**Hand-over after the visit to the teaching laboratories**

They need a gel documentation cabinet with a touchscreen: a dark bench cabinet that photographs stained gels under ultraviolet light. Students now use an open UV table and a hand-held camera, and the safety officer wants that stopped. With the sister sites we expect 250 a year.

**Use**
- Wet gels up to 230 x 180 mm are slid on by hand and bring up to 30 ml of buffer. None of it may reach live parts.
- The whole gel must be in the picture and evenly lit, with the room lights on.
- The stains glow at 520, 560, 580 and 620 nm. Changing between them must need no tools.
- Teachers also want to see the glow by eye, safely. The viewing window must close dark for photographs.
- Pictures leave over the laboratory's Wi-Fi.

**Must fit**
- Their stock of UV tubes: 312 nm, 8 W, 16 mm diameter, 288 mm long, G5 caps.
- IEC C13 mains cord, 110 to 230 V.
- Bench space when closed, without the plug: 470 wide, 460 deep, 630 high. The bench is free in front, to the left and above.
- 25 kg at most, because it gets moved between rooms.

**Safety and rough handling**
- IEC 61010-1 applies.
- The UV must be off before the door's free edge has moved 6 mm. Neither one stuck contact nor frozen software may keep it lit.
- The door opens with one gloved hand, at 40 N or less. Students also pull it past its end: 30 N at the handle must bend nothing.
- Students lean on whatever sticks out: 30 N on the front edge of whatever carries the gel, 20 N on the edge of whatever closes the viewing window. Nothing may tip or break.

**Surroundings**
Rooms at 10 to 40 °C. Surfaces that the gel touches are wiped with water and 70% ethanol. They want a rounded front without sharp edges.

**Money**
Works cost 1,500 euros a unit. Tooling for the whole product must stay under 15,000 euros.

---

## What sets the size

Three things compete for 630 mm of height: the lamps under the gel, the distance that the lens needs, and the camera. Rough hands set the other load cases: 30 N on the extended gel table, 30 N on the door past its end, and 20 N on the window's flap.

| Choice | Taken | Rejected, and why |
|---|---|---|
| Lens | 6 mm, 296 mm above the glass | 8 mm: needs 395 mm for the same view, which makes the cabinet about 670 high |
| Gel access | light box on a drawer | fixed table: saves two slides, but wet gels are carried in over the sill, up to 227 mm deep |
| Front | formed ABS on steel liners | injection moulding: three moulds, two of them large, do not fit 15,000 euros |
| UV cut-off | two unlike contacts, two relays | one switch: a single stuck contact keeps the tubes lit |

## Seeing the whole gel

A 1/2.5 inch sensor measures about 5.7 x 4.28 mm. At 296 mm the 6 mm lens sees 4.28 x (296 - 6) / 6 = 207 mm by 275 mm. That leaves 13 mm in front of and behind the largest gel when it lies centred. On a plain pane it could lie further off than that, so four corner marks, etched 0.1 mm deep into the glass, frame 230 x 180 under the lens.

Four filters sit in a wheel of 132 mm diameter, turned by finger holes and centred by a sprung ball. Wheel and lens stand on a deck at 401 mm, behind a lifting cover. The cover's liner is 2 mm aluminium. In 1.2 steel the cover would weigh about 0.6 kg and need 0.54 N m to stay up, and its two friction hinges give 0.5 N m.

## An even field of ultraviolet

The tubes' axes lie 32.5 mm below the glass. Six at 35 mm pitch fill the 210 mm depth of the lit opening. Four would stand 52 mm apart, much more than their distance to the glass, and would show as stripes. Ridges in the aluminium lamp pan turn light upward between the tubes. The pane is black glass that passes UV and holds back visible light.

## Wet gel above mains

A stainless frame stands 2 mm above the pane. With the largest gel in place it holds (274 x 224 - 230 x 180) x 2 = 40 ml. A 1 mm rim would hold only 20 ml. Overflow drips from the lid's 16 mm skirt, outside the box. With the drawer in, it leaves through a slot in the cabinet's floor.

The drawer travels 205 mm, which leaves the last 22 mm of the largest gel behind the door frame, under a tall opening. The rest of the cabinet, about 14 kg centred 185 mm behind the front feet, gives 25 N m against tipping. The open drawer, door and cover use about 11. A 30 N push at 222 mm adds 6.7, so about 7 N m remains.

## Two ways to kill the lamps

A plunger in the door frame feeds the relay in the tubes' live. A reed contact in the magnetic catch feeds the one in their neutral. The controller cannot bypass either. The shut door presses the plunger by 1 mm, so it is fully released when the free edge has moved 1.0 mm. The foam seal parts after 1.5 mm: a common door switch, pressed by 4.5 mm, could keep the tubes lit behind an open slit. The contact closes at most 0.6 mm into the stroke, which leaves 0.4 mm for a slack door. Switch and catch sit 33 mm apart in the same sheet, so the shut door's distance from the plunger varies little.

## Dark, but with air

Air enters the floor slot, is drawn through the light box by a 40 mm fan, passes the bulkhead and leaves by an 80 mm fan. Bent baffles cover the floor and bulkhead slots. Six tubes, a fully loaded 35 W supply and the losses make about 90 W. At an estimated 5 l/s the air warms by 90 / (1.2 x 1005 x 0.005) = 15 K.

## A door pulled past its end

The hinges carry the stops. A pull of 30 N at 394 mm gives 11.8 N m, or 5.9 N m a hinge. A 38 mm band of the 1.2 liner would see about 650 MPa and fold. A 3 mm backing strip behind both hinges brings this to about 100 MPa. The left wall gets the same strip.

## The window and its flap

The window is amber, UV-blocking acrylic. A flap closes it, held by a push latch. A spring starts it outward and a damper slows it until it rests 24 degrees below level. There, 20 N on its edge acts at 91 mm, and the stops sit about 15 mm from the axis: 61 N an arm. On 3 x 3.5 mm of nylon that is 6 MPa, and the steel arms see about 55 MPa.

## Materials and processes at 250 a year

| Pieces | Material | Process | What it asks of the shape |
|---|---|---|---|
| Walls, base, frames, bulkhead, deck, light box, door liner | steel DC01, 1.2 and 1.5 | laser, bend, weld, powder coat | tabs in slots, reliefs at bends, bare earth pads |
| Door and cover shells, flap skin | ABS | vacuum forming, trimming, paint | 3 degrees of draft, rounded edges, cemented blocks for screws |
| Lamp pan, cover liner | aluminium 5052 | laser; the pan bent | one bend radius |
| Pane frame | stainless 304, 5 mm | laser, tumble | flat outline |
| Filter wheel | aluminium 6061 | mill, thread on the lathe, anodise | round holes, V notches open to the rim |
| Pivot bracket | PA12 | powder printing | one piece, no mould |
| Window | acrylic, 3 mm | laser, anneal | flat outline |

Folded sheet needs no tooling of its own, which leaves the tooling money for three forming tools and the door seal's cutting die. Using 1.5 sheet throughout would add about 3 kg and reach the mass limit.

**Bought:** camera, lens, filters, UV pane, tubes, holders, ballasts, slides, hinges, latch, damper, fans, supply, computer, touchscreen and mains inlet.

## Order of assembly

1. Press nuts and studs into bare sheet. Slot and weld the cabinet, then coat it.
2. Fit feet, switches, electronics and earths, then slide carriers, lamps and slides.
3. Mount the light box, connect and lower the lamp pan, and close the lid with its pane.
4. Fit wheel, detent and camera.
5. Build door and cover. Each liner holds the screw blocks in place while they are cemented into the shell.
6. Hang both, close the rear, focus, and test earth, interlock and darkness. With the reed contact bridged for this test only, a 1.2 mm gauge between door and catch must keep the tubes off.

## Check against the brief

| Target | Verdict |
|---|---|
| 470 x 460 x 630 closed | met: 419 x 410 x 571 over hinges, switch, flap and aerial |
| 25 kg | about 22 kg from sheet areas and bought masses; to be weighed |
| Gel 230 x 180 in view | met: the view is 275 x 207 and allows the gel to lie 10 mm off centre; the etched corner marks place it closer than that. Whether they show in pictures is to be tested |
| Even light; room lights on | to be tested |
| 30 ml of buffer | met: 40 ml on a level bench |
| Four stains, no tools | met: filters for 520, 560, 580 and 620 nm in a wheel turned by finger; their shift toward blue at the gel's corners, seen 27 degrees off axis, to be tested |
| Viewing by eye | UV-blocking window fitted; leakage to be tested |
| Window dark for photographs | not shown: the shut flap stands 5 mm off the door's face around the window, without a seal; it needs a light trap there |
| Wi-Fi | aerial outside the steel; range to be tested |
| Stock tubes, mains cord, 110 to 230 V | met: G5 holders set for 16 x 288 mm tubes, C14 inlet, supply for 100 to 240 V, ballasts for 110 to 230 V |
| UV off within 6 mm | met by the plunger: 1.0 mm at most; the reed's own distance to be tested |
| One stuck contact or frozen software | met: either relay breaks the circuit |
| Door at 40 N | not shown: the 36 N catch and the hinges' friction need 38 N at the handle before the seal helps, or over 40 N with a catch 6% stronger; the catch's spread to be tested, and a weaker one chosen if it reaches that far |
| 30 N past the door's end | to be tested; the hinges' 16 x 3 mm necks are estimated elastic to about 42 N, but the stops in their knuckles are not worked out: the maker must rate them for 5.9 N m |
| 30 N on the drawer | does not tip by the sum above; slides and carriers to be tested |
| 20 N on the flap | met at the middle of the edge by the sums above; a push on one corner, which loads mostly one arm, to be tested |
| 10 to 40 °C | to be tested at 40 °C |
| Water and ethanol | glass, silicone and stainless chosen for it; joint to be tested |
| Rounded front | met by the formed shells: front edges rounded 5.5 mm, the flap's 4 mm |
| IEC 61010-1 | to be tested, also for UV with the cover lifted: between two filters, an open finger hole in the wheel passes over the deck's opening, no contact senses the cover, and it needs one if harmful UV gets out there |
| Works cost, tooling | not costed; served by formed shells and folded sheet; both to be priced against 1,500 and 15,000 euros before release |

**Weak spots I accept**
- The acrylic window takes water only; ethanol can craze it.
- The door has no stay. Its hinge stops take every hard pull.
- A door that stands more than 0.4 mm off its catch can keep the tubes dark.
- The open door reaches about 180 mm past the left wall, and about 230 mm at its stop. With the flap down, its edge stands 159 mm in front of the cabinet's face and makes that about 245 and 280 mm.

**One I do not accept untested**
- When the plunger is released, 0.5 mm of the seal's squeeze is left. Foam that has taken a larger set parts sooner, and a thin slit can leak UV. The set is to be measured on doors kept shut at 40 °C; I hold back release until then, because eyes are at risk.

design.py (build123d, millimetres) builds the pieces and their assembly, and ends with product, the parts list, where each made piece names the folder of its shop programs. Its other words: bodies: what moves as one, the first standing still; joins: how the copies of a body hold; joints: a tree, each at 0 in the pose drawn; stops: copies that meet at the end of a range; followers: pushed along until they touch; springs: their two ends; order: each copy with the way it comes from, and how far; show: about six seconds of the product at work; bends: pressed aside as the other moves; yearly: how many are made in a year; spec: the ratings, loads, sizes and flows of such a product; harnesses: wires and cables with their ends, holds and runs, cut to length. Part 1 of 3:

FILE: design.py
"""Gel documentation cabinet: a welded steel darkroom with formed ABS door and cover, a slide-out UV light box and a camera."""
from functools import cache
from math import asin, atan2, cos, degrees, radians, sin, sqrt, tan

from build123d import *


# Stock and holes
sheet, plate, film_t, foam_t, thin_foam_t, felt_t, thick_felt_t, washer_t = 1.2, 1.5, 0.5, 5.5, 1.5, 1.6, 5, 0.5
clinch3, clinch4, standoff4, clear3, clear4 = 4.2, 5.4, 7.1, 3.4, 4.5
small_bush, large_bush = 7, 17  # grommet holes
tab_w, tab_slot, tabs = 20, (20.2, 1.5), (-100, 100)  # base, bulkhead, deck and frames slot together for welding

# Cabinet. Places on upright panels are (x, height), on level ones (x, y).
half, bottom, shoulder, roof, depth, lean, foot_r = 203, 16, 285, 564, 332, 23, 10
floor = bottom + sheet + plate
jamb, sill, lintel, jamb_x, seal_lap = 17, 31, 375, 195.5, 4
bulkhead_y = 290
weld_lap, roof_lap_x = 14, -70
deck, bay_sill, rail, rear_y = 401, 404, 78, depth - sheet
feet = [(x, y) for x in (-172, 172) for y in (20, depth - 20)]
vent_w, vent_h, vent_z = 200, 12, 126
intake_y = 70  # room air: slot in the base, light box, bulkhead vent, rear bay, exhaust fan; the slot also drains the floor
rocker_y, rocker_z, rocker_hole, rocker_swing = 312, 76, (19, 13), 20
magnet_at, magnet_hole = (196.5, 142), (22, 6)
switch_at, switch_hole, plunger_stroke, overtravel = (196, 175), (20, 8), 3.5, 2.5  # released 1 mm after the door leaves its catch, before the seal parts

# Door and cover shells. Depths count from the cabinet's face toward the user.
gap, overhang, wall, rim_draft = 4, 2, 2.4, 3
door_rim, cover_rim = (15, 391, 22, 9), (398, roof + overhang, 7, 16)  # bottom, top and their corner radii
crown_r, crown_z, crown_depth = 1100, 252, 73
rim_depth, bevel, blend_r, edge_r = 18, 38, 60, 5.5
window_floor, screen_floor = 56, 50.5
door_recesses = [([(102, 254, 11), (74, 350, 11)], window_floor, 10), ([(63, 98, 7), (63, 198, 7)], screen_floor, 10)]
cover_recesses = [([(63, 360, 10), (63, 447, 42)], 43, 25)]
liner_play, block_screw, block_hole = 1, 8.5, 4  # room for the ABS to shrink and swell on the steel
cover_liner_t = 2  # takes a hand's push against the hinges' stops
handle_x, handle_z, handle_hole = 187.5, 195, (99, 18, 3.5)
well_half, well_foot, well_knee, well_top, well_depth = 95, 152, 230, 355, 47
window = [(84, 269, 5), (67, 332, 5)]
pane_size, pane_z, pane_t, gasket_t = (180, 82), 295, 3, 1
pane_screws = [(s * x, h) for s in (-1, 1) for x, h in ((76, 261), (82, 322))]
hatch_z = 124
hatch_screws = [(-74, hatch_z), (74, hatch_z)]
bumper_at = (168, 68)
screen_z, screen_view, screen_glass, bezel_t = 148, (80, 60), (86, 66), 3
screen_rise = 4.5
screen_studs = [(x, y) for x in (-50, 50) for y in (-34, 34)]
door_cable_at = (-jamb_x, 48)

# Hinges
knuckle, leaf, swing, full_swing = 3.5, 2, 110, 120  # in use; on the stops in the knuckles
door_hinges = (82, 248)
cover_hinges = (-45, 45)
leaf_holes, wall_hole, liner_hole = (-11, 11), 13, 10.5
hinge_y = knuckle - gap
door_leaf_holes = [(liner_hole - half - knuckle, h + z) for h in door_hinges for z in leaf_holes]
leaf_neck, backing_size, backing_t, backing_notch, side_block_z = 3, (30, 218), 3, 12, 115

# Flap. Its sizes count from the pivot, as when shut.
pivot_z, pivot_depth, flap_open, flap_push = 245.5, 66, 114, 1.75
flap_rim, flap_back, flap_wall, flap_play = [(97, 12, 8), (71.5, 100, 8)], -5, 1.6, 0.4
flap_r, flap_apex, flap_crown = 900, 35.5, 7.5
boss_circle, boss_angles = 82, (-10, 42, 138, 190)
arm_x, arm_t, arm_length, slot_w, slot_end, notch_reach = 40, 3, 70, 5, 238.5, 3.5
latch_z, latch_hole = 340, (8, 6)
stop_rise, leg_drop, tail_drop, leg_pocket, key_w, key_reach = 8, 4.6, 13, (4.5, 2.3), 2.4, 3
lug_r, lug_in, lug_x, pivot_screw, damper_length = 3.2, 9, 13, 4, 14
sole_half, sole_t, sole_z = 16, 6, well_depth - pivot_depth
bracket_x, coil_x, damper_x = arm_x + arm_t / 2 + 0.5 - lug_in, arm_x - arm_t / 2 - 1, arm_t / 2 + 0.2 - arm_x
pin_d, pin_half, groove_d, groove_w, groove_x = 3, 15.5, 2.3, 0.65, lug_x + 0.2  # grooves for DIN 6799 clips
wire_d, coil_r, coil_pitch, coil_wrap, long_leg, short_leg, hook = 0.7, 2.3, 0.8, 5573, 16, 8, 4

# Light box
box_half, box_front, box_back, box_bottom, box_top = 174, 6, 260, 33, 112
box_y, stroke, pull_z, pull_lip = (box_front + box_back) / 2, 205, 61, 5
axis_y, lit, glass, glass_r, glass_t = 137, (260, 210), (272, 222), 2, 3
pane_frame = (288, 238)
largest_gel, mark_w, mark_length, mark_depth = (230, 180), 1, 12, 0.1
pane_joint, spill_rim, lid_skirt, lid_play = 1, 2, 16, 0.3
tube_pitch, tube_rise, tube_half, pan_z, pan_t, ridge_w, ridge_angle = 35, 18, 144, 63, 1, 20, 20  # T5 tube 16 x 288
tubes = [(k - 2.5) * tube_pitch for k in range(6)]
holder_x, holder_hole = 148.5, (8, 7)
ballasts, ballast_ear = (tubes[1], tubes[4]), 95
pan_posts = [(x, y) for x in (-130, 130) for y in (-103, 103)]
lid_screws, lid_screw_z = (40, 180), 104  # in the sides, where they come out with the drawer
box_fan, fan_at, hood_at = (40, 10, 32, clear3), (-128, 68), (-110, 82)  # fan: width, depth, pitch and size of its holes
box_cable_at, box_clip_at, box_earth_at = (-85, 49), (-35, 52), (-55, 112)
slide_y, slide_z, slide_t, slide_length = 145, 81, 12.7, 270
rail_holes, runner_holes, carrier_studs, stud_x = (-110, 110), (-75, 75), (-85, 85), 175

# Overhead lamps
lamp_y, lamp_tilt, white_z, blue_z = axis_y, 35, 250, 186
strip_size, strip_holes, strip_seat, board_t = (140, 18), (-22.5, 22.5), 18, 1.6

# Optics
wheel_r, wheel_t, filter_circle, deck_hole, notch = 66, 6, 44, 36, 1.3
filter_d, filter_pitch, filter_spigot, filter_t, filter_bands = 35.5, 0.5, 2.5, 4, (620, 520, 560, 580)  # filter thread M35.5 x 0.5; nm
finger_d, finger_circle = 16, 52
wheel_y, wheel_z, axle_d = axis_y - filter_circle, deck + 1.6, 8
axle_length = wheel_z - deck + wheel_t + 0.4
ball_d, plunger_d, plunger_length, notch_flank, detent_holes, detent_size = 5, 6, 7, 60, (-8, 8), (12, 25, 10)
ball_x, detent_x, ball_z = wheel_r - notch + ball_d / 2 / sin(radians(notch_flank)), wheel_r + 1.4, deck + detent_size[2] / 2
lens_z, lens_length, camera_w = wheel_z + wheel_t + filter_t + 1, 38, 54
camera_z, camera_holes, bracket_y = lens_z + lens_length, (-15, 15), axis_y + camera_w / 2

# Rear bay
inlet_at, inlet_hole, usb_at, usb_hole = (120, 42), (27.5, 31), (-120, 42), (16, 15)
exhaust_fan, exhaust_at, aerial_at, aerial_stud = (80, 15, 71.5, clear4), (0, 450), (-160, 44), 8
driver_at, driver_size, computer_at, supply_at, post = (40, 205), (150, 80), (-70, 330), (90, 345), 8
driver_holes = [(x, y) for x in (-70, 70) for y in (-35, 35)]
computer_holes = [(x, y) for x in (-38, 38) for y in (-24, 24)]
board_posts = [(cx + x, cz + y) for (cx, cz), some in ((driver_at, driver_holes), (computer_at, computer_holes)) for x, y in some]
supply_studs = [(supply_at[0] + x, supply_at[1]) for x in (-46, 46)]
# Each earth stud stands in a masked pad of bare steel, 14 across: toothed washer, base nut, lug, toothed washer, nut
earth_studs, panel_earth_at, lug_t, teeth_t, lug_seat = [(80, 90), (45, 90), (160, 262), (-160, 320)], (-135, 320), 0.8, 0.8, 4
lead_x, lamp_lead_z, door_lead_z = 188, 226, 122
small_bushes = [(x, z) for z in (door_lead_z, lamp_lead_z) for x in (-lead_x, lead_x)]
drawer_cable_at, drawer_clip_at, camera_cable_at = (-85, 99), (-35, 100), (-50, 470)
bay_ties = [(-160, 100, 90), (-130, lamp_lead_z, 0), (130, lamp_lead_z, 0), (-10, 85, 0), (150, 130, 90), (-110, 190, 90), (-85, 168, 0), (90, 157, 0), (-145, 260, 90)]
wall_ties = [(255, lamp_lead_z), (235, door_lead_z), (80, door_lead_z)]
door_ties = [(-70, 75), (-160, 52)]


def turned(radius, angle):
    return radius * cos(radians(angle)), radius * sin(radians(angle))


def edge_x(height, width=half):
    """Half the width at a height."""
    return width - max(height - shoulder, 0) * tan(radians(lean))


panel_screws = [(s * x, h) for s in (-1, 1) for x, h in ((half - 10, 90), (half - 10, 270), (edge_x(420) - 11, 420), (60, roof - 10))]


def rounded(corners, inset=0):
    """A polygon of (x, y, corner radius)."""
    with BuildSketch() as shape:
        Polygon(*[c[:2] for c in corners], align=None)
        for x, y, *radius in corners:
            if any(radius):
                fillet(shape.vertices().sort_by_distance((x, y, 0))[0], radius[0])
        if inset:
            offset(amount=-inset, kind=Kind.INTERSECTION)
    return shape.sketch


def mirrored(corners, inset=0):
    """The same from its right half."""
    return rounded([*corners, *[(-x, *rest) for x, *rest in reversed(corners)]], inset)


def gable(low, high, low_r=0, high_r=0, inset=0, width=half, knee_r=3):
    """The cabinet's outline between two heights."""
    knee = [(width, shoulder, knee_r)] if low < shoulder < high else []
    return mirrored([(edge_x(low, width), low, low_r), *knee, (edge_x(high, width), high, high_r)], inset)


def opening(low, high, margin, radius=3):
    """An opening between two heights that leaves a margin at the sides."""
    r = margin + radius
    return gable(low - margin, high + margin, r, r, margin, knee_r=r)


def inside(low=bottom + sheet, play=0):
    """What fits between the side walls, and under the roof's lap."""
    under = lambda top: gable(low - sheet, top, foot_r + sheet, 2 * sheet, sheet + play, knee_r=2 * sheet)
    with BuildSketch() as shape:
        add(under(roof))
        cutout((roof_lap_x - weld_lap, roof), 2 * (weld_lap + play) + 1, weld_lap)
        add(under(roof - sheet))
    return shape.sketch


def rim(sizes, inset=0):
    return gable(*sizes, inset, half + overhang, 20)


def folded(t, *points):
    """The section of bent sheet that lies left of a run of (x, y); inside radius t, or a point's third number."""
    heads = [atan2(b[1] - a[1], b[0] - a[0]) for a, b in zip(points, points[1:])]
    near, far = [], []
    for (x, y, *given), a, b in zip(points, heads[:1] + heads, heads + heads[-1:]):
        turn, r = atan2(sin(b - a), cos(b - a)), given[0] if given else t
        dx, dy = turned(t / cos(turn / 2), degrees(a + turn / 2) + 90)
        near.append((x, y, turn and r + t * (turn > 0)))
        far.append((x + dx, y + dy, turn and r + t * (turn < 0)))
    return rounded(near + far[::-1])


def holes(d, places, mode=Mode.SUBTRACT):
    with Locations(*places):
        Circle(d / 2, mode=mode)


def cutout(at, length, width, radius=0, rotation=0):
    with Locations(at):
        if radius:
            RectangleRounded(length, width, radius, rotation, mode=Mode.SUBTRACT)
        else:
            Rectangle(length, width, rotation, mode=Mode.SUBTRACT)


def pierce(plane, d, places):
    """Holes through the wall that lies on a plane."""
    with Locations(*[plane * Pos(*p) for p in places]):
        Cylinder(d / 2, 4, mode=Mode.SUBTRACT)


def block(length, width, z0, z1, places=((0, 0),), mode=Mode.ADD):
    with Locations(*[(x, y, (z0 + z1) / 2) for x, y in places]):
        Box(length, width, z1 - z0, mode=mode)


def disc(d, z0, z1, places=((0, 0),), mode=Mode.ADD):
    with Locations(*[(x, y, (z0 + z1) / 2) for x, y in places]):
        Cylinder(d / 2, z1 - z0, mode=mode)


def flange(start, end):
    """Folds a welding lap down from the edge of a flat that lies to the left, with a relief at each end."""
    way = Vector(end) - Vector(start)
    place = Pos(Vector(start) + way / 2) * Rot(Z=degrees(atan2(way.Y, way.X)))
    with Locations(place):
        Box(way.length + 2 * plate, 6 * sheet, 4 * sheet, mode=Mode.SUBTRACT)
    extrude(place * (Plane.YZ * folded(sheet, (3 * sheet, sheet), (0, sheet), (0, sheet - weld_lap))), way.length / 2, both=True)


def tab_slots(level):
    for x in tabs:
        cutout((x, level), *tab_slot)


def fan_holes(fan):
    return [Pos(x * fan[2] / 2, y * fan[2] / 2) for x in (-1, 1) for y in (-1, 1)]


# ---- Cabinet

def make_side(hand):
    """Right (1) or left (-1) wall with its floor flange. The right one runs on as the roof, and laps over the left."""
    top, end = (roof, 1 - edge_x(roof)) if hand > 0 else (roof - sheet, -roof_lap_x)
    with BuildPart() as side:
        with BuildSketch(Plane.XZ):
            add(folded(sheet, (150, bottom), (half, bottom, foot_r), (half, shoulder), (edge_x(top), top), (end, top)))
        extrude(amount=-depth)
        pierce(Plane.XY.offset(bottom), clear4, feet[2:])
        if hand > 0:
            pierce(Plane.XY.offset(roof), clinch3, [(h + x, hinge_y + wall_hole) for h in cover_hinges for x in leaf_holes])
            with Locations((half, rocker_y, rocker_z)):
                Box(4, *reversed(rocker_hole), mode=Mode.SUBTRACT)
        else:
            pierce(Plane.YZ.offset(half), clear4, [(hinge_y + wall_hole, h + z) for h in door_hinges for z in leaf_holes])
            mirror(about=Plane.YZ, mode=Mode.REPLACE)
    return side.part


def make_base():
    with BuildPart() as base:
        with BuildSketch():
            add(mirrored([(half - 11.5, plate), (half - 11.5, rear_y - plate)]))
            with Locations(*[(x, rear_y / 2) for x in tabs]):
                Rectangle(tab_w, rear_y)
            tab_slots(bulkhead_y + sheet / 2)
            cutout((0, intake_y), vent_w, vent_h, 2)
            holes(clinch4, feet)
            holes(4, [(x, slide_y + y) for x in (-stud_x, stud_x) for y in carrier_studs])
        extrude(amount=plate)
    return base.part


def make_front_frame():
    with BuildPart() as frame:
        with BuildSketch():
            add(inside())
            add([opening(sill, lintel, jamb), opening(bay_sill, roof - jamb, jamb)], mode=Mode.SUBTRACT)
            tab_slots(floor - plate / 2)
            tab_slots(deck - sheet / 2)
            holes(small_bush, [door_cable_at])
            cutout(switch_at, *switch_hole, rotation=90)
            cutout(magnet_at, *magnet_hole, rotation=90)
        extrude(amount=plate)
    return frame.part


def make_bulkhead():
    with BuildPart() as bulkhead:
        with BuildSketch():
            add(inside(floor))
            with Locations(*[(x, floor) for x in tabs]):
                Rectangle(tab_w, 2 * plate)
            tab_slots(deck - sheet / 2)
            cutout((0, vent_z), vent_w, vent_h, 2)
            holes(clinch3, board_posts)
            holes(3, supply_studs)
            holes(4, [*earth_studs, drawer_clip_at])
            holes(small_bush, small_bushes)
            holes(large_bush, [drawer_cable_at, camera_cable_at])
        extrude(amount=sheet)
        for heights, slope in (((floor + 16, shoulder - 5), 0), ((shoulder + 5, roof - 10), lean)):
            for s in (-1, 1):
                flange(*[(s * (edge_x(h) - sheet / cos(radians(slope))), h) for h in heights[::s]])
    return bulkhead.part


def make_vent_baffle(length=vent_w + 24, deep=10, drop=18):
    """Lets air through a slot, and no light."""
    with BuildPart() as baffle:
        with BuildSketch(Plane.YZ):
            add(folded(sheet, (0, 24), (0, 10), (deep, 10), (deep, -drop)))
        extrude(amount=length / 2, both=True)
    return baffle.part


def make_deck():
    top_x, low_x = (edge_x(h) - sheet / cos(radians(lean)) for h in (deck, deck - 14))
    with BuildPart() as shelf:
        with BuildSketch(Plane.XZ.offset(-plate)):
            add(folded(sheet, (low_x, -14), (top_x, 0), (-top_x, 0), (-low_x, -14)))
        extrude(amount=plate - bulkhead_y)
        block(tab_w, bulkhead_y + sheet, -sheet, 0, [(x, (bulkhead_y + sheet) / 2) for x in tabs])
        pierce(Plane.XY, deck_hole, [(0, axis_y)])
        pierce(Plane.XY, clinch4, [(0, wheel_y), *[(x, bracket_y + 18) for x in camera_holes]])
        pierce(Plane.XY, clinch3, [(detent_x + detent_size[0] / 2, wheel_y + y) for y in detent_holes])
    return shelf.part


def make_rear_frame():
    with BuildPart() as frame:
        with BuildSketch():
            add(inside())
            add(opening(rail, roof - jamb, jamb), mode=Mode.SUBTRACT)
            holes(clinch3, panel_screws)
            cutout(inlet_at, *inlet_hole)
            cutout(usb_at, *usb_hole)
            holes(aerial_stud + 0.4, [aerial_at])
            tab_slots(floor - plate / 2)
        extrude(amount=plate)
    return frame.part


def make_rear_panel():
    with BuildPart() as panel:
        with BuildSketch():
            add(inside(rail - 14, 0.6))
            holes(clear3, panel_screws)
            holes(4, [panel_earth_at])
            with Locations(exhaust_at):
                holes(clear4, fan_holes(exhaust_fan))
                with GridLocations(37, 5, 2, 13):
                    SlotOverall(34, 3.5, mode=Mode.SUBTRACT)
        extrude(amount=sheet)
    return panel.part


def make_slide_carrier():
    """Carries a slide; its top flange stops short of the jamb, where the door's cable comes up."""
    top = slide_z + 24 - floor
    with BuildPart() as carrier:
        with BuildSketch(Plane.XZ):
            add(folded(plate, (-21, 0), (plate, 0), (plate, top - plate), (14.5, top - plate)))
        extrude(amount=139, both=True)
        block(50, 30, 0, 2 * plate, [(0, -125), (0, 125)], Mode.SUBTRACT)
        with BuildSketch(), Locations(*[(stud_x - box_half - slide_t, y) for y in carrier_studs]):  # to set the slides' spacing
            SlotOverall(clear4 + 1.5, clear4)
        extrude(amount=plate, mode=Mode.SUBTRACT)
        pierce(Plane.YZ, clinch4, [(y, slide_z - floor) for y in rail_holes])
        block(20, 90, top - 2 * plate, top + plate, [(8, -139), (8, 139)], Mode.SUBTRACT)
    return carrier.part


def make_lamp_bracket(hood=0):
    """Leans a lamp strip toward the gel; the lower one has a hood against glare."""
    x, z = turned(30, 90 - lamp_tilt)
    dx, dz = turned(hood, -lamp_tilt)
    with BuildPart() as bracket:
        with BuildSketch(Plane.XZ):
            add(folded(sheet, *[(x + dx, z + dz)] * bool(hood), (x, z), (0, 0), (0, -18)))
        extrude(amount=95 if hood else 75, both=True)
        pierce(Plane(strip_place), clinch3, [(x, 0) for x in strip_holes])
    return bracket.part


def make_lamp_hood():
    return make_lamp_bracket(20)


def make_board(size, screws):
    with BuildPart() as board:
        with BuildSketch():
            Rectangle(*size)
            holes(3.2, screws)
        extrude(amount=board_t)
    return board.part


# ---- Formed shells

@cache
def crown(inset):
    """The face that door and cover share: a shallow dome, bevelled toward the rim."""
    with BuildPart() as dome:
        with BuildSketch(Plane.XY.offset(-10)):
            add(gable(door_rim[0], cover_rim[1], 0, 0, inset / sin(radians(bevel)), half + overhang, 0))
        extrude(amount=90)
        draft(dome.faces().filter_by(Axis.Z, reverse=True), Plane.XY.offset(rim_depth), 90 - bevel)
        with Locations((0, crown_z, crown_depth - crown_r)):
            Sphere(crown_r - inset, rotation=(90, 0, 0), mode=Mode.INTERSECT)
        fillet(dome.edges().filter_by_position(Axis.Z, -9, 99), blend_r - inset)
    return dome.part


def drafted(outline, level, angle, skirt=0):
    with BuildPart() as prism:
        with BuildSketch(Plane.XY.offset(level - skirt)):
            add(outline)
        extrude(amount=72 + skirt)
        draft(prism.faces().filter_by(Axis.Z, reverse=True), Plane.XY.offset(level), angle)
    return prism.part


def brow(form):
    """The edges where a form's sides meet its face."""
    foot = form.vertices().sort_by(Axis.Z)[0].Z + 0.1
    stands = lambda shape: min(v.Z for v in shape.vertices()) < foot
    return [e for f in form.faces().filter_by(stands) for e in f.edges() if not stands(e)]


def shell_form(sizes, recesses, inset, skirt=0):
    """Door or cover as a solid: its outside, or with inset = wall its inside."""
    with BuildPart() as form:
        add(crown(inset))
        for corners, level, slope in recesses:
            recess = drafted(mirrored(corners, -inset * tan(radians(45 - slope / 2))), level - inset, -slope)
            add(recess.fillet(3 + inset, recess.edges().group_by(Axis.Z)[0]), mode=Mode.SUBTRACT)
        fillet([e for f in form.faces() for w in f.inner_wires() for e in w.edges()], edge_r + 1 - inset)
        add(drafted(rim(sizes, inset), gap, rim_draft, skirt), mode=Mode.INTERSECT)
        fillet(brow(form.part), edge_r - inset)
    return form.part


def flap_form(inset, skirt=0):
    with BuildPart() as form:
        add(drafted(mirrored(flap_rim, inset), flap_back, rim_draft, skirt))
        with Locations((0, flap_apex, flap_crown - flap_r)):
            Sphere(flap_r - inset, rotation=(90, 0, 0), mode=Mode.INTERSECT)
        fillet(brow(form.part), 4 - inset)
    return form.part


def skin(outer, inner):
    """The wall between two forms, open at the back."""
    (back, *face), (mouth, *lining) = (f.faces().sort_by(lambda s: max(v.Z for v in s.vertices())) for f in (outer, inner))
    return Solid(Shell([*face, *lining, Face(back.outer_wire(), [mouth.outer_wire()])]))


def door_openings():
    """The window with its latch notch and arm slots, and the screen's opening."""
    with BuildSketch() as openings:
        add(mirrored(window))
        with Locations((0, latch_z - 4)):
            RectangleRounded(15, 20, 3)
        for x in (-arm_x, arm_x):
            with Locations((x, slot_end + 20)):
                SlotOverall(40, slot_w, rotation=90)
        with Locations((0, screen_z + screen_rise)):
            RectangleRounded(screen_glass[0] + 3, screen_glass[1] + 3, 3.5)
    return openings.sketch


def make_door_shell():
    with BuildPart() as shell:
        add(skin(*(shell_form(door_rim, door_recesses, inset) for inset in (0, wall))))
        extrude(door_openings(), crown_depth + 1, mode=Mode.SUBTRACT)
        disc(clear3, 0, crown_depth, [(x, screen_z + y) for x, y in screen_studs], Mode.SUBTRACT)
        with BuildSketch(handle_place):
            RectangleRounded(*handle_hole)
        extrude(amount=2 * wall, both=True, mode=Mode.SUBTRACT)
    return shell.part


def make_cover_shell():
    with BuildPart() as shell:
        add(skin(*(shell_form(cover_rim, cover_recesses, inset) for inset in (0, wall))))
    return shell.part


def make_flap_skin():
    with BuildPart() as shell:
        add(skin(flap_form(0), flap_form(flap_wall)))
        with BuildSketch(), Locations((-arm_x, flap_rim[0][1]), (arm_x, flap_rim[0][1])):
            SlotOverall(2 * notch_reach, slot_w, rotation=90)
        extrude(amount=10, both=True, mode=Mode.SUBTRACT)
    return shell.part


block_section = [(wall + sheet * tan(radians(rim_draft)), sheet), (14, sheet), (14, 10.5), (wall + 10.5 * tan(radians(rim_draft)), 10.5)]
block_length, block_pilot = 24, 2.3


def make_shell_block():
    """Screwed to a liner, which then holds it in place while it is cemented inside the shell's rim."""
    with BuildPart() as piece:
        with BuildSketch(Plane.XZ):
            Polygon(*block_section, align=None)
        extrude(amount=block_length / 2, both=True)
        disc(block_pilot, 0, 12, [(block_screw, 0)], Mode.SUBTRACT)
    return piece.part


boss_d, boss_pilot, boss_slope = 7, 1.7, degrees(asin(boss_circle / flap_r))
boss_height = flap_crown - flap_r + sqrt((flap_r - flap_wall) ** 2 - boss_circle ** 2) - flap_back - sheet


def make_flap_boss():
    with BuildPart() as boss:
        disc(boss_d, 0, 10)
        disc(boss_pilot, 0, 10, mode=Mode.SUBTRACT)
        split(bisect_by=Plane(Pos(Z=boss_height) * Rot(Y=boss_slope)), keep=Keep.BOTTOM)
    return boss.part


# ---- Door and cover

def make_door_liner():
    with BuildPart() as liner:
        with BuildSketch():
            add(rim(door_rim, wall + liner_play))
            cutout((0, (well_foot + well_top) / 2), 2 * well_half, well_top - well_foot, 1)
            cutout((0, hatch_z - 4), 130, 32, 3)
            holes(block_hole, [p * Pos(block_screw, 0) for p in door_blocks])
            holes(clinch3, [bumper_at, *hatch_screws])
            holes(clear4, door_leaf_holes)
            holes(small_bush, [door_cable_at])
        extrude(amount=sheet)
    return liner.part


def make_hinge_backing():
    """Holds the door hinges' nuts and spreads the load of their stops along liner or wall; the notch clears a shell block."""
    edge = wall + liner_play - half - overhang
    with BuildPart() as backing:
        with BuildSketch():
            with Locations((edge + backing_size[0] / 2, sum(door_hinges) / 2)):
                RectangleRounded(*backing_size, 2)
            cutout((edge, side_block_z), 2 * backing_notch, block_length + 3, 2)
            holes(clinch3, door_leaf_holes)
        extrude(amount=backing_t)
    return backing.part


def make_cover_liner():
    with BuildPart() as liner:
        with BuildSketch():
            add(rim(cover_rim, wall + liner_play))
            holes(block_hole, [p * Pos(block_screw, 0) for p in cover_blocks])
            holes(clinch3, [(x + dx, roof + knuckle - liner_hole) for x in cover_hinges for dx in leaf_holes])
        extrude(amount=cover_liner_t)
    return liner.part


well_run = [(well_foot, 0), (well_knee, well_depth - gap - sheet - plate), (well_top, well_depth - gap - sheet - plate), (well_top, 0)]


def make_window_well():
    with BuildPart() as well:
        with BuildSketch(Plane.YZ):
            add(folded(plate, (well_foot - 12, 0), *well_run, (well_top + 14, 0)))
        extrude(amount=well_half, both=True)
        with BuildSketch(Plane.XY.offset(well_run[1][1])):
            add(mirrored(window))
            holes(clinch3, pane_screws, Mode.ADD)
            holes(clear4, [(x, pivot_z + pivot_screw) for x in (-bracket_x, bracket_x)], Mode.ADD)
            with Locations((0, latch_z)):
                Rectangle(*latch_hole)
        extrude(amount=plate, mode=Mode.SUBTRACT)
    return well.part


def make_well_cheek():
    rise = well_run[1][1] + plate
    with BuildPart() as cheek:
        with BuildSketch(Plane.YZ):
            Polygon((well_foot, 0), (well_top + plate, 0), (well_top + plate, rise), (well_knee, rise), (well_foot, plate), align=None)
        extrude(amount=sheet / 2, both=True)
    return cheek.part


def make_screen_hatch():
    with BuildPart() as hatch:
        with BuildSketch():
            RectangleRounded(162, 52, 2)
            holes(clear3, [(x, 0) for x, _ in hatch_screws])
        extrude(amount=sheet)
    return hatch.part


def make_door_seal():
    """Soft open-cell foam, squeezed from 5.5 to 4 on the frame all round."""
    with BuildPart() as seal:
        with BuildSketch():
            add(opening(sill - seal_lap, lintel + seal_lap, jamb - seal_lap, 7))
            add(opening(sill + seal_lap, lintel - seal_lap, jamb + seal_lap), mode=Mode.SUBTRACT)
        extrude(amount=foam_t)
    return seal.part


def make_window(thickness=pane_t):
    with BuildPart() as pane:
        with BuildSketch():
            RectangleRounded(*pane_size, 3)
            holes(4, [(x, h - pane_z) for x, h in pane_screws])
        extrude(amount=thickness)
    return pane.part


def make_window_gasket():
    with BuildPart() as gasket:
        add(make_window(thin_foam_t))
        extrude(Pos(0, -pane_z) * mirrored(window), thin_foam_t, mode=Mode.SUBTRACT)
    return gasket.part


def make_screen_bezel():
    with BuildPart() as bezel:
        with BuildSketch():
            RectangleRounded(120, 93, 5)
            cutout((0, screen_rise), *screen_view, 1)
            holes(3, screen_studs)
        extrude(amount=bezel_t)
    return bezel.part


def make_screen_gasket():
    with BuildPart() as gasket:
        with BuildSketch():
            RectangleRounded(*screen_glass, 1)
            cutout((0, 0), *screen_view, 1)
        extrude(amount=thin_foam_t)
    return gasket.part


def make_screen_surround():
    """Self-adhesive film over the stud heads."""
    with BuildPart() as film:
        with BuildSketch():
            RectangleRounded(108, 82, 3)
            cutout((0, screen_rise), *screen_view, 1)
        extrude(amount=film_t)
    return film.part


# ---- Flap

flap_bosses = [Pos(0, flap_apex) * Rot(Z=a) * Pos(boss_circle, 0) for a in boss_angles]


def make_flap_plate():
    with BuildPart() as back:
        with BuildSketch():
            add(mirrored(flap_rim, flap_wall + flap_play))
            holes(2.4, [*flap_bosses, Pos(0, latch_z - pivot_z)])
        extrude(amount=sheet)
    return back.part


def make_flap_arm():
    """Its tail, drawn as it lies when open, takes the spring's hook and stops at the end of the bracket's slot."""
    seat, hook_seat = flap_back + sheet, coil_r + wire_d / 2
    with BuildPart() as arm:
        with BuildSketch(Plane.YZ):
            Circle(lug_r + 1.2)
            add(rounded([(0, -3.5), (10, seat, 4), (arm_length, seat), (arm_length, 1, 2), (12, 1.5, 4), (0, 4)]))
            with Locations(Rot(Z=-flap_open)):
                Polygon((-2.5, -1.5), (hook_seat, -7), (hook_seat, -10.5), (5.5, -17.5), (stop_rise, -16.5), (stop_rise, -9), (5.5, -2), (2.5, 1.5), align=None)
            Circle(pin_d / 2 + 0.1, mode=Mode.SUBTRACT)
            cutout((key_reach / 2, 0), key_reach + 0.4, key_w + 0.2, 0.3)  # keyway for the damper
        extrude(amount=arm_t / 2, both=True)
    return arm.part


def make_pivot_bracket():
    """One sole keeps both pins in line. The arms' tails stop at the top of its slots; spring and damper bear in its pockets."""
    sole_top = sole_z + sole_t
    with BuildPart() as bracket:
        with BuildSketch(Plane.YZ.offset(bracket_x)):
            Polygon((-tail_drop, sole_top), (lug_r + 2, sole_top), (lug_r, 0), turned(lug_r, 150), align=None)
            Circle(lug_r)
            holes(pin_d + 0.2, [(0, 0)])
        extrude(amount=lug_x, both=True)
        block(2 * lug_in, 2 * sole_half, sole_top, 2 * lug_r, [(bracket_x, 0)], Mode.SUBTRACT)
        block(bracket_x + lug_x, 2 * sole_half, sole_z, sole_top, [((bracket_x + lug_x) / 2, 0)])
        block(arm_t + 1, stop_rise + tail_drop, sole_z, sole_top, [(arm_x, (stop_rise - tail_drop) / 2)], Mode.SUBTRACT)
        block(*leg_pocket, sole_z, sole_top, [(bracket_x - lug_in + leg_pocket[0] / 2, leg_pocket[1] / 2 - leg_drop)], Mode.SUBTRACT)
        disc(5, sole_z, sole_top, [(bracket_x, pivot_screw)], Mode.SUBTRACT)
        mirror(about=Plane.YZ)
    return bracket.part


def make_pivot_pin():
    with BuildPart() as pin:
        Cylinder(pin_d / 2, 2 * pin_half)
        chamfer(pin.edges().filter_by(GeomType.CIRCLE), 0.3)
        with BuildSketch(Plane.XY.offset(groove_x), Plane.XY.offset(-groove_x - groove_w)):
            Circle(pin_d)
            Circle(groove_d / 2, mode=Mode.SUBTRACT)
        extrude(amount=groove_w, mode=Mode.SUBTRACT)
    return pin.part


coil_length, hook_r = coil_wrap / 360 * coil_pitch, 1.4


def make_flap_spring():
    """Torsion spring: the long leg bears on the bracket, the hook under the arm's tail."""
    with BuildPart() as spring:
        disc(2 * coil_r + wire_d + 0.04, -coil_length - coil_pitch / 2, coil_pitch / 2)
        disc(2 * coil_r - wire_d - 0.04, -coil_length - 1, 1, mode=Mode.SUBTRACT)
        with BuildLine():
            FilletPolyline((0, coil_r, 0), (short_leg + hook_r, coil_r, 0), (short_leg + hook_r, coil_r, hook), radius=hook_r)
        with BuildSketch(Plane.YZ), Locations((coil_r, 0)):
            Circle(wire_d / 2)
        sweep()
        with BuildSketch(Rot(Z=coil_wrap) * Pos(0, coil_r, -coil_length) * Rot(Y=-90)):
            Circle(wire_d / 2)
        extrude(amount=long_leg)
    return spring.part


# ---- Light box

def tray(t, x, y, high, turn_in=0):
    """Four walls folded up from a floor, the side walls turned in at the top."""
    side = [(x, 0), (x, high), *[(x - turn_in, high)] * bool(turn_in)]
    top = high - 3 * t * bool(turn_in)
    with BuildPart() as part:
        extrude(Plane.XZ * folded(t, *[(-a, b) for a, b in reversed(side)], *side), y - 2 * t, both=True)
        extrude(Plane.YZ * folded(t, (-y, high), (-y, 0), (y, 0), (y, high)), x - 2 * t, both=True)
        # The corners close to 0.2 and are TIG welded tight; their beads are not drawn
        block(2 * x, t, 3 * t, top, [(0, s * (y - t / 2)) for s in (-1, 1)])
        block(t, 2 * (y - t - 0.2), 3 * t, top, [(s * (x - t / 2), 0) for s in (-1, 1)])
    return part.part


def make_light_box():
    reach = box_back - box_y
    on_wall = lambda x, z: (x, z - box_bottom)
    with BuildPart() as box:
        add(tray(sheet, box_half, reach, box_top - box_bottom, 10))
        pierce(Plane.XY, standoff4, [(x, y + axis_y - box_y) for x, y in pan_posts])
        pierce(Plane.XY, 4, [box_earth_at])
        for x in (-box_half, box_half):
            pierce(Plane.YZ.offset(x), clear4, [on_wall(slide_y - box_y + y, slide_z) for y in runner_holes])
            pierce(Plane.YZ.offset(x), clinch3, [on_wall(y - box_y, lid_screw_z) for y in lid_screws])
        back = Plane.XZ.offset(-reach)
        pierce(back, large_bush, [on_wall(*box_cable_at)])
        pierce(back, 4, [on_wall(*box_clip_at)])
        with BuildSketch(back), Locations(on_wall(*fan_at)):  # fan outlet
            holes(clinch3, fan_holes(box_fan), Mode.ADD)
            Circle(18)
        with BuildSketch(Plane.XY), Locations((0, -90)), GridLocations(50, 8, 5, 3):  # air inlets
            SlotOverall(40, 3.5)
        with BuildSketch(Plane.XZ.offset(reach - sheet)), Locations(on_wall(0, pull_z)):
            RectangleRounded(*pocket_hole(pull_lip))
        extrude(amount=sheet, mode=Mode.SUBTRACT)
    return box.part


def make_fan_hood():
    """Tucked under the lid's skirt: keeps drips out of the fan and the cable entry, and the tubes' light in."""
    return make_vent_baffle(104, 14, 42)


def make_box_lid():
    """Drawn face down. Its skirt hangs outside the box all round, so that spills drip clear."""
    with BuildPart() as lid:
        add(tray(plate, box_half + lid_play + plate, box_back - box_y + 2 * plate, lid_skirt))
        with BuildSketch(), Locations((0, axis_y - box_y)):
            RectangleRounded(*lit, 2)
        extrude(amount=plate, mode=Mode.SUBTRACT)
        for s in (-1, 1):
            pierce(Plane.YZ.offset(s * (box_half + 1)), clear3, [(y - box_y, box_top + plate - lid_screw_z) for y in lid_screws])
    return lid.part


def make_lamp_pan():
    """Ridges between the tubes mirror their light upward."""
    ridge = [(-ridge_w / 2, 0), (0, ridge_w / 2 * tan(radians(ridge_angle))), (ridge_w / 2, 0)]
    with BuildPart() as pan:
        with BuildSketch(Plane.YZ):
            add(folded(pan_t, (-109, 0), *[(y + tube_pitch / 2 + dy, z) for y in tubes[:-1] for dy, z in ridge], (109, 0)))
        extrude(amount=156, both=True)
        block(*reversed(holder_hole), 0, pan_t, [(x, y) for x in (-holder_x, holder_x) for y in tubes], Mode.SUBTRACT)
        pierce(Plane.XY, clear4, pan_posts)
        pierce(Plane.XY, 3, [(x, y) for y in ballasts for x in (-ballast_ear, ballast_ear)])
    return pan.part


def make_uv_pane():
    """Etched corners, just outside the largest gel, centre it under the lens."""
    long, wide = largest_gel
    with BuildPart() as pane:
        with BuildSketch():
            RectangleRounded(*glass, glass_r)
        extrude(amount=glass_t)
        with BuildSketch(Plane.XY.offset(glass_t)):
            Rectangle(long + 2 * mark_w, wide + 2 * mark_w)
            cutout((0, 0), long, wide)
            cutout((0, 0), long - 2 * mark_length, 2 * wide)
            cutout((0, 0), 2 * long, wide - 2 * mark_length)
        extrude(amount=-mark_depth, mode=Mode.SUBTRACT)
    return pane.part


def pane_seat():
    return rounded([(x * glass[0] / 2, y * glass[1] / 2, glass_r) for x, y in ((-1, -1), (1, -1), (1, 1), (-1, 1))], -pane_joint)


def make_pane_frame():
    """It stands above the pane as a rim that holds back 120 ml."""
    with BuildPart() as frame:
        with BuildSketch():
            RectangleRounded(*pane_frame, 3)
            add(pane_seat(), mode=Mode.SUBTRACT)
        extrude(amount=glass_t + spill_rim)
    return frame.part


def make_pane_seal():
    """Flowable silicone, poured between pane and frame up to the pane's face."""
    with BuildPart() as seal:
        extrude(pane_seat(), glass_t)
        with BuildSketch():
            RectangleRounded(*glass, glass_r)
        extrude(amount=glass_t, mode=Mode.SUBTRACT)
    return seal.part


def make_pane_gasket():
    with BuildPart() as gasket:
        with BuildSketch():
            RectangleRounded(*pane_frame, 3)
            cutout((0, 0), *lit, 2)
        extrude(amount=gasket_t)
    return gasket.part


# ---- Optics

filter_places = [turned(filter_circle, a) for a in (90, 180, 270, 0)]
finger_places = [turned(finger_circle, a) for a in range(45, 360, 90)]


def make_filter_wheel():
    """Dialled by its finger holes; the filter that stands at the front unscrews by hand."""
    with BuildPart() as wheel:
        with BuildSketch():
            Circle(wheel_r)
            with PolarLocations(wheel_r - notch, 4):
                Polygon((0, 0), turned(6, -notch_flank), turned(6, notch_flank), align=None, mode=Mode.SUBTRACT)
            holes(filter_d, filter_places)
            holes(finger_d, finger_places)
            holes(axle_d, [(0, 0)])
        extrude(amount=wheel_t)
    return wheel.part


axle_head, axle_head_t, axle_play = 14, 2, 0.06


def make_wheel_axle():
    with BuildPart() as axle:
        disc(axle_d - axle_play, 0, axle_length)
        chamfer(axle.edges().sort_by(Axis.Z)[0], 0.3)
        disc(axle_head, axle_length, axle_length + axle_head_t)
        disc(clear4, 0, 20, mode=Mode.SUBTRACT)
    return axle.part


plunger_seat = plunger_d - 0.08


def make_detent_block():
    length, width, high = detent_size
    with BuildPart() as piece:
        block(length, width, 0, high, [(length / 2, 0)])
        disc(clear3, 0, high, [(length / 2, y) for y in detent_holes], Mode.SUBTRACT)
        with Locations((length / 2, 0, high / 2)):
            Cylinder(plunger_seat / 2, length, rotation=(0, 90, 0), mode=Mode.SUBTRACT)
    return piece.part


def make_camera_bracket():
    screws = camera_z + 17 - deck
    with BuildPart() as bracket:
        with BuildSketch(Plane.YZ):
            add(folded(plate, (0, screws + 14), (0, 0), (30, 0)))
        extrude(amount=camera_w / 2, both=True)
        pierce(Plane.XY, clear4, [(x, 18) for x in camera_holes])
        pierce(Plane.XZ, clear3, [(x, screws) for x in camera_holes])
    return bracket.part


def make_ring(d, bore, high):
    """Light seals, washers, studs and standoffs."""
    with BuildPart() as ring:
        disc(d, 0, high)
        if bore:
            disc(bore, 0, high, mode=Mode.SUBTRACT)
    return ring.part


def make_lens_gasket():
    """Felt light trap, pushed down the lens until it brushes the filter's ring."""
    return make_ring(44, 31.5, thick_felt_t)


def make_deck_seal():
    """Felt light trap that brushes the wheel."""
    return make_ring(46, deck_hole, felt_t)


# ---- Bought parts

@cache
def make_screw(d, length):
    """ISO 7380 button heads; 2.2 and 2.9 are pan-head tapping screws."""
    head, high = {2.2: (4.2, 1.8), 2.9: (5.5, 2.4), 3: (5.7, 1.65), 4: (7.6, 2.2)}[d]
    with BuildPart() as screw:
        disc(head, 0, high)
        fillet(screw.edges().sort_by(Axis.Z)[-1], 0.8 * high)
        disc(d, -length, 0)
        with BuildSketch(Plane.XY.offset(high)):
            RegularPolygon(0.36 * d, 6)
        extrude(amount=-0.6 * high, mode=Mode.SUBTRACT)
    return screw.part


@cache
def make_nut(d):
    flats, high = {3: (5.5, 2.4), 4: (7, 3.2), 8: (13, 4)}[d]
    with BuildPart() as nut:
        with BuildSketch():
            RegularPolygon(flats / 2, 6, major_radius=False)
            holes(d, [(0, 0)])
        extrude(amount=high)
    return nut.part


@cache
def make_clinch_nut(d):
    shank, body = {3: (clinch3, 6.3), 4: (clinch4, 7.9)}[d]
    with BuildPart() as nut:
        disc(shank, -0.9, 0)
        disc(body, 0, d / 2)
        disc(d, -1, d, mode=Mode.SUBTRACT)
    return nut.part


def make_insert():
    with BuildPart() as insert:
        disc(5, -sole_t, 0)
        disc(4, -sole_t, 0, mode=Mode.SUBTRACT)
    return insert.part


def make_e_clip():
    with BuildPart() as clip:
        disc(6, 0, 0.6)
        disc(groove_d, -1, 1, mode=Mode.SUBTRACT)
        block(4, 1.9, -1, 1, [(-2, 0)], Mode.SUBTRACT)
    return clip.part


def make_foot(d, high, screw):
    with BuildPart() as foot:
        Cone(d / 2, 0.44 * d, high, align=(Align.CENTER, Align.CENTER, Align.MIN))
        fillet(foot.edges().sort_by(Axis.Z)[-1], high / 4)
        disc(screw, 0, high, mode=Mode.SUBTRACT)
        disc(2.2 * screw, high / 4, high, mode=Mode.SUBTRACT)
    return foot.part


def make_grommet(hole, panel):
    with BuildPart() as grommet:
        disc(hole + 2, -1, 0)
        disc(hole, 0, panel)
        disc(hole + 2, panel, panel + 1)
        disc(hole - 1.6, -1, panel + 1, mode=Mode.SUBTRACT)
    return grommet.part


def make_tie_mount():
    with BuildPart() as mount:
        block(12, 12, 0, 1)
        block(8, 4, 1, 4)
        block(4, 4, 1, 2.8, mode=Mode.SUBTRACT)
    return mount.part


clip_reach, clip_bore = 9.5, 7.1


def make_cable_clip():
    with BuildPart() as clip:
        with BuildSketch(Plane.YZ):
            Polygon((-clip_reach, 0), (5, 0), (5, 2), (-clip_reach, 2), align=None)
            with Locations((-clip_reach, clip_bore / 2 + 1)):
                Circle(clip_bore / 2 + 0.9)
                Circle(clip_bore / 2, mode=Mode.SUBTRACT)
        extrude(amount=5, both=True)
        pierce(Plane.XY, clear4, [(0, 0)])
    return clip.part


def stop_dogs(r, arc, length, mode=Mode.ADD):
    """The dogs at both ends of a hinge's middle knuckle, or the notches that they run in."""
    with Locations((0, 0, -8), (0, 0, 8 - length)):
        Cylinder(r, length, arc, rotation=(0, 0, 20), align=None, mode=mode)


def make_wall_leaf():
    """The half of a hinge that lies on the cabinet's outside, with the pin."""
    with BuildPart() as part:
        block(leaf, 19, -19, 19, [(knuckle - leaf / 2, 9.5)])
        disc(6, -19, 19)
        disc(6.4, -8, 8, mode=Mode.SUBTRACT)
        block(8, 5, -8, 8, mode=Mode.SUBTRACT)
        disc(3, -8, 8)
        stop_dogs(3, 90, 4)
        pierce(Plane.YZ.offset(knuckle - 1), clear3, [(wall_hole, z) for z in leaf_holes])
    return part.part


def make_liner_leaf():
    """The half that lies on a liner."""
    with BuildPart() as part:
        block(9.5, leaf, -19, 19, [(9.25, leaf / 2 - knuckle)])
        block(6, leaf_neck, -8, 7.9, [(3, leaf_neck / 2 - 3.2)])
        disc(6, -8, 7.9)
        disc(3.1, -8, 8, mode=Mode.SUBTRACT)
        stop_dogs(3.1, 90 + full_swing, 4.1, Mode.SUBTRACT)
        pierce(Plane.XZ.offset(knuckle - 1), clear3, [(liner_hole, z) for z in leaf_holes])
    return part.part


def snap_body(flange, hole, deep, panel):
    """A snap-in part on a panel at z = 0: flange (length, width, height, radius), body and two barbs."""
    with BuildPart() as body:
        with BuildSketch():
            RectangleRounded(*flange[:2], flange[3])
        extrude(amount=flange[2])
        fillet(body.edges().group_by(Axis.Z)[-1], min(flange[2:]) * 0.6)
        with BuildSketch():
            RectangleRounded(*hole) if hole[2:] else Rectangle(*hole)
        extrude(amount=-deep)
        with BuildSketch(Plane.XZ):
            add(mirrored([(hole[0] / 2, -panel - 3), (hole[0] / 2 + 0.4, -panel)]))
        extrude(amount=hole[1] / 4, both=True)
    return body.part


def pocket_hole(lip):
    return handle_hole[0], handle_hole[1] + lip, handle_hole[2]


def make_pocket_handle(panel, width=25, lip=0):
    """The fingers hook behind the lip."""
    length, high, _ = hole = pocket_hole(lip)
    with BuildPart() as handle:
        add(snap_body((106, width, 2, 4), hole, 17, panel))
        with BuildSketch(), Locations((0, -lip / 2)):
            RectangleRounded(length - 3, high - 3 - lip, 2)
        extrude(amount=2, mode=Mode.SUBTRACT)
        with BuildSketch():
            RectangleRounded(length - 3, high - 3, 2)
        extrude(amount=-15.5, mode=Mode.SUBTRACT)
    return handle.part


def make_latch():
    with BuildPart() as latch:
        add(snap_body((12, 9, 11, 2), latch_hole, 8, plate))
        block(7.4, 5.5, 0, 11, mode=Mode.SUBTRACT)
    return latch.part


def make_latch_jaws():
    """They close behind the striker's head; the next push lets it go."""
    with BuildPart() as jaws:
        with BuildSketch(Plane.XZ):
            Polygon((0, 0), (2.9, 0), (2.9, 9.6), (2.1, 9.6), (1.4, 8.4), (1.4, 8), (2.1, 8), (2.1, 0.8), (0, 0.8), align=None)
            mirror(about=Plane.YZ)
        extrude(amount=2, both=True)
    return jaws.part


def make_latch_striker():
    with BuildPart() as striker:
        with BuildSketch(Plane.XZ):
            add(mirrored([(3, 0), (3, 0.8), (1.2, 0.8), (1.2, 6), (2, 6), (2, 6.6), (1, 8)]))
        extrude(amount=1.6, both=True)
        disc(2.4, -sheet, 0)
        with Locations((0, 0, -sheet - 1)):
            Cone(1, 1.5, 2)
    return striker.part


def make_damper():
    """The housing; its arm stands in the bracket's pocket."""
    with BuildPart() as housing:
        disc(7, 1.1, damper_length)
        block(18, leg_pocket[1] - 0.3, damper_length - 3.8, damper_length, [(9, leg_pocket[1] / 2 - leg_drop)])
        disc(5.1, 0, damper_length - 1, mode=Mode.SUBTRACT)
        disc(pin_d + 0.1, 0, damper_length, mode=Mode.SUBTRACT)
    return housing.part


def make_damper_rotor():
    """Keyed to the flap's arm, it shears the silicone oil in the housing."""
    with BuildPart() as rotor:
        block(key_w, key_reach - 1.7, 0.2 - arm_t, 1, [(0, (key_reach + 1.7) / 2)])
        disc(7, 0, 1)
        disc(5, 1, damper_length - 1.1)
        disc(pin_d + 0.1, 0, damper_length, mode=Mode.SUBTRACT)
    return rotor.part


def make_touchscreen():
    with BuildPart() as screen:
        block(110, 80, -board_t, 0)
        block(*screen_glass, 0, wall + washer_t - gasket_t, [(0, screen_rise)])
        block(12, 8, -board_t - 5, -board_t, [(-30, -34)])
        disc(clear3, -board_t, 0, screen_studs, Mode.SUBTRACT)
    return screen.part


def make_slide_rail():
    with BuildPart() as part:
        block(10, slide_length, -18, 18, [(slide_t - 5, 0)])
        block(7.6, slide_length, -16.8, 16.8, [(slide_t - 5, -2)], Mode.SUBTRACT)
        block(4, slide_length, -12.2, 12.2, [(3, -2)], Mode.SUBTRACT)
        for z in (-12, 6):
            block(3, 4, z, z + 6, [(10, slide_length / 2 - 8 - stroke)])
        pierce(Plane.YZ.offset(slide_t), clear4, [(y, 0) for y in rail_holes])
    return part.part


def make_slide_runner():
    with BuildPart() as part:
        block(8, slide_length - 2, -12, 12, [(4, -1)])
        block(4, slide_length - 2, -16.75, 16.75, [(6, -1)])
        for z in (-12, 6):
            block(3.4, 4, z, z + 6, [(9.7, slide_length / 2 - 4)])
        with BuildSketch(Plane.YZ):
            holes(9, [(y, 0) for y in rail_holes], Mode.ADD)
            holes(4, [(y, 0) for y in runner_holes], Mode.ADD)
        extrude(amount=8, mode=Mode.SUBTRACT)
    return part.part


def make_uv_tube():
    """T5 with G5 caps: pins 4.75 apart."""
    with BuildPart() as tube:
        disc(16, -tube_half, tube_half)
        disc(2.3, -tube_half - 7, tube_half + 7, [(0, -2.375), (0, 2.375)])
    return tube.part


def make_tube_holder():
    """G5: the pins go down the slot, and a quarter turn locks them."""
    with BuildPart() as holder:
        add(snap_body((14, 8, tube_rise + 7, 2), holder_hole, 5, pan_t))
        with BuildSketch(Plane.XZ.offset(4)), Locations((0, tube_rise)):
            Circle(3.53)
            Rectangle(2.8, 8, align=(Align.CENTER, Align.MIN))
        extrude(amount=-6.6, mode=Mode.SUBTRACT)
    return holder.part


def make_ballast():
    with BuildPart() as ballast:
        block(176, 36, -21, 0)
        block(2 * ballast_ear + 10, 14, -1, 0)
        pierce(Plane.XY, clear3, [(-ballast_ear, 0), (ballast_ear, 0)])
    return ballast.part


def make_fan(sizes):
    width, deep, _, hole = sizes
    with BuildPart() as fan:
        with BuildSketch():
            RectangleRounded(width, width, 3)
            holes(width - 3, [(0, 0)])
            holes(hole, fan_holes(sizes))
        extrude(amount=deep)
        disc(0.45 * width, 0, deep - 1)
        block(width - 2, 3, 0, 1.5)
        with Locations((0, 0, deep / 2 + 0.5)), PolarLocations(0.32 * width, 7):
            Box(width / 4, 0.7 * deep, 0.8, rotation=(40, 0, 0))
    return fan.part


def make_rocker_case():
    with BuildPart() as case:
        add(snap_body((22, 16, 2, 1.5), rocker_hole, 14, sheet))
        tip = radians(rocker_swing / 2)
        block(17.4, 10.4, -2 * cos(tip) - 7.5 * sin(tip), 2, mode=Mode.SUBTRACT)
        Cylinder(1.05, 12.2, rotation=(90, 0, 0), mode=Mode.SUBTRACT)
        block(0.8, 4.8, -21, -14, [(x, y) for x in (-5, 5) for y in (-3.5, 3.5)])
    return case.part


def make_rocker():
    with BuildPart() as rocker:
        with BuildSketch(Plane.XZ):
            add(rounded([(-7.5, -2), (7.5, -2), (7.5, 5, 0.5), (0, 3.4, 12), (-7.5, 5, 0.5)]))
        extrude(amount=5, both=True)
        Cylinder(1, 12, rotation=(90, 0, 0))
    return rocker.part


def make_door_switch():
    with BuildPart() as case:
        add(snap_body((24, 10, 1.2, 1), switch_hole, 22, plate))
        disc(5.1, -8, 2, mode=Mode.SUBTRACT)
        disc(6.6, -10 - overtravel, plunger_stroke - overtravel - 8, mode=Mode.SUBTRACT)
    return case.part


def make_plunger():
    with BuildPart() as plunger:
        disc(5, -8, gap)
        fillet(plunger.edges().sort_by(Axis.Z)[-1], 1)
        disc(6.4, -10, -8)
    return plunger.part


def make_inlet():
    """IEC 60320 C14, pins 4 x 2 and 14 apart, above a fuse drawer."""
    with BuildPart() as inlet:
        add(snap_body((31, 35, 2.5, 2), inlet_hole, 17, plate))
        with BuildSketch(Plane.XY.offset(2.5)), Locations((0, 6)):
            add(mirrored([(12.2, -8.2, 2), (12.2, 3.5), (7.5, 8.2)]))
        extrude(amount=-17, mode=Mode.SUBTRACT)
        block(2, 4, -15, -2.5, [(-7, 4), (7, 4)])
        block(2, 4, -15, 0.5, [(0, 8)])
        block(24, 10, 2.5, 3.5, [(0, -9.5)])
        block(0.8, 4.8, -24, -17, [(-10, 0), (0, 0), (10, 0)])
    return inlet.part


def make_usb_socket():
    with BuildPart() as socket:
        add(snap_body((20, 19, 2, 2), usb_hole, 18, plate))
        block(8.5, 7.8, -7, 2, mode=Mode.SUBTRACT)
        block(5, 3, -7, 1)
    return socket.part


def make_aerial():
    with BuildPart() as aerial:
        disc(28, 0, 6)
        fillet(aerial.edges().sort_by(Axis.Z)[-1], 3)
        disc(aerial_stud, -8, 0)
    return aerial.part


def make_supply():
    with BuildPart() as supply:
        block(82, 99, 0, 30)
        block(82, 14, 16, 30, [(0, -42.5)], Mode.SUBTRACT)
        block(102, 14, 0, 1)
        pierce(Plane.XY, clear3, [(x - supply_at[0], 0) for x, _ in supply_studs])
    return supply.part


def make_computer():
    with BuildPart() as computer:
        block(85, 56, 0, board_t)
        block(15, 15, board_t, 4)
        block(15, 14, board_t, 9, [(-20, 21)])
        block(13, 6, board_t, 8.6, [(-20, -22)])
        block(9, 7, board_t, 4.8, [(20, -24.5)])
        disc(2, board_t, 2.8, [(38, -8)])
        disc(3.2, 0, board_t, computer_holes, Mode.SUBTRACT)
    return computer.part

def make_camera():
    """C-mount, 25.4 x 0.794."""
    with BuildPart() as camera:
        with BuildSketch(Plane.XY.offset(4)):
            RectangleRounded(camera_w, camera_w, 4)
        extrude(amount=26)
        disc(32, 0, 4)
        disc(25.4, 0, 6, mode=Mode.SUBTRACT)
        with BuildSketch(Plane.XZ.offset(-camera_w / 2)):
            holes(3, [(x, 17) for x in camera_holes], Mode.ADD)
        extrude(amount=8, mode=Mode.SUBTRACT)
    return camera.part


focus_z, iris_z, ring_turn, focus_set = 8, 20, 80, 26  # the focus ring is locked this far from infinity, on the gel


def make_lens():
    with BuildPart() as lens:
        disc(32, 0, lens_length)
        for z in (focus_z, iris_z):
            add(Pos(Z=z) * make_ring(33, 27, 8.1), mode=Mode.SUBTRACT)
        disc(25.4, lens_length, lens_length + 3.8)  # C-mount
        disc(22, 0, 1.5, mode=Mode.SUBTRACT)
        disc(18, lens_length + 2, lens_length + 4, mode=Mode.SUBTRACT)
        with BuildSketch(Plane.XZ), Locations((14, focus_z + 4), (14, iris_z + 4)):
            Rectangle(2, 3)
        revolve(axis=Axis.Z, revolution_arc=20)
    return lens.part


def make_lens_ring():
    """Iris or focus, with the head of its locking screw."""
    with BuildPart() as ring:
        add(make_ring(35, 27.1, 8))
        with Locations((0, -19, 4)):
            Cylinder(2, 5, rotation=(90, 0, 0))
        with BuildSketch(Plane.XZ), Locations((14, 4)):
            Rectangle(2.6, 3.6)
        revolve(axis=Axis.Z, revolution_arc=20 + ring_turn, mode=Mode.SUBTRACT)
    return ring.part


def make_emission_filter():
    """Coated glass in a knurled ring, M35.5 x 0.5."""
    with BuildPart() as cell:
        disc(filter_d + 2, 0, filter_t)
        chamfer(cell.edges().sort_by(Axis.Z)[-1], 0.5)
        disc(filter_d, -filter_spigot, 0)
        for z in (-filter_t, 2):
            disc(filter_d - 3.5, z, z + filter_t, mode=Mode.SUBTRACT)
    return cell.part


def make_ball_plunger():
    """The origin is under its collar; the rolled-in mouth keeps the sprung ball."""
    with BuildPart() as body:
        disc(plunger_d, 1 - plunger_length, 0)
        disc(plunger_d + 0.5, 0, 1)
        disc(ball_d + 0.1, 1.5 - plunger_length, 0.2, mode=Mode.SUBTRACT)
        with Locations((0, 0, 0.6)):
            Cone(ball_d / 2 + 0.05, ball_d / 2 - 0.15, 0.8, mode=Mode.SUBTRACT)
    return body.part


# ---- Places

def front(x=0, height=0, out=0):
    """On an upright panel, z toward the user."""
    return Pos(x, -out, height) * Rot(X=90)


def rear(x, height, y=bulkhead_y + sheet):
    return Pos(x, y, height) * Rot(90, 180, 0)


def behind(places, grip):
    """On the far side of what screws at these places pass through."""
    return [p * Pos(Z=-grip) * Rot(Y=180) for p in places]


def on_rim(*places):
    """Blocks at (x, height, the way inward) on a shell's right half, and their twins."""
    return [Pos(s * x, h) * Rot(Z=90 + s * (a - 90)) for s in (-1, 1) for x, h, a in places]


on_slope = lambda height: (edge_x(height) + overhang, height, 180 + lean)
door_blocks = on_rim((140, door_rim[0], 90), (half + overhang, side_block_z, 180), on_slope(315), (102, door_rim[1], 270))
cover_blocks = on_rim(on_slope(430), on_slope(520))
handle_place = Pos(handle_x, handle_z, rim_depth + (half + overhang - handle_x) * tan(radians(bevel))) * Rot(0, bevel, 90)
strip_place = Rot(Y=lamp_tilt) * Pos(sheet, 0, strip_seat) * Plane.YZ.location
pivot = front(0, pivot_z, pivot_depth)
flap = pivot * Rot(X=flap_open)
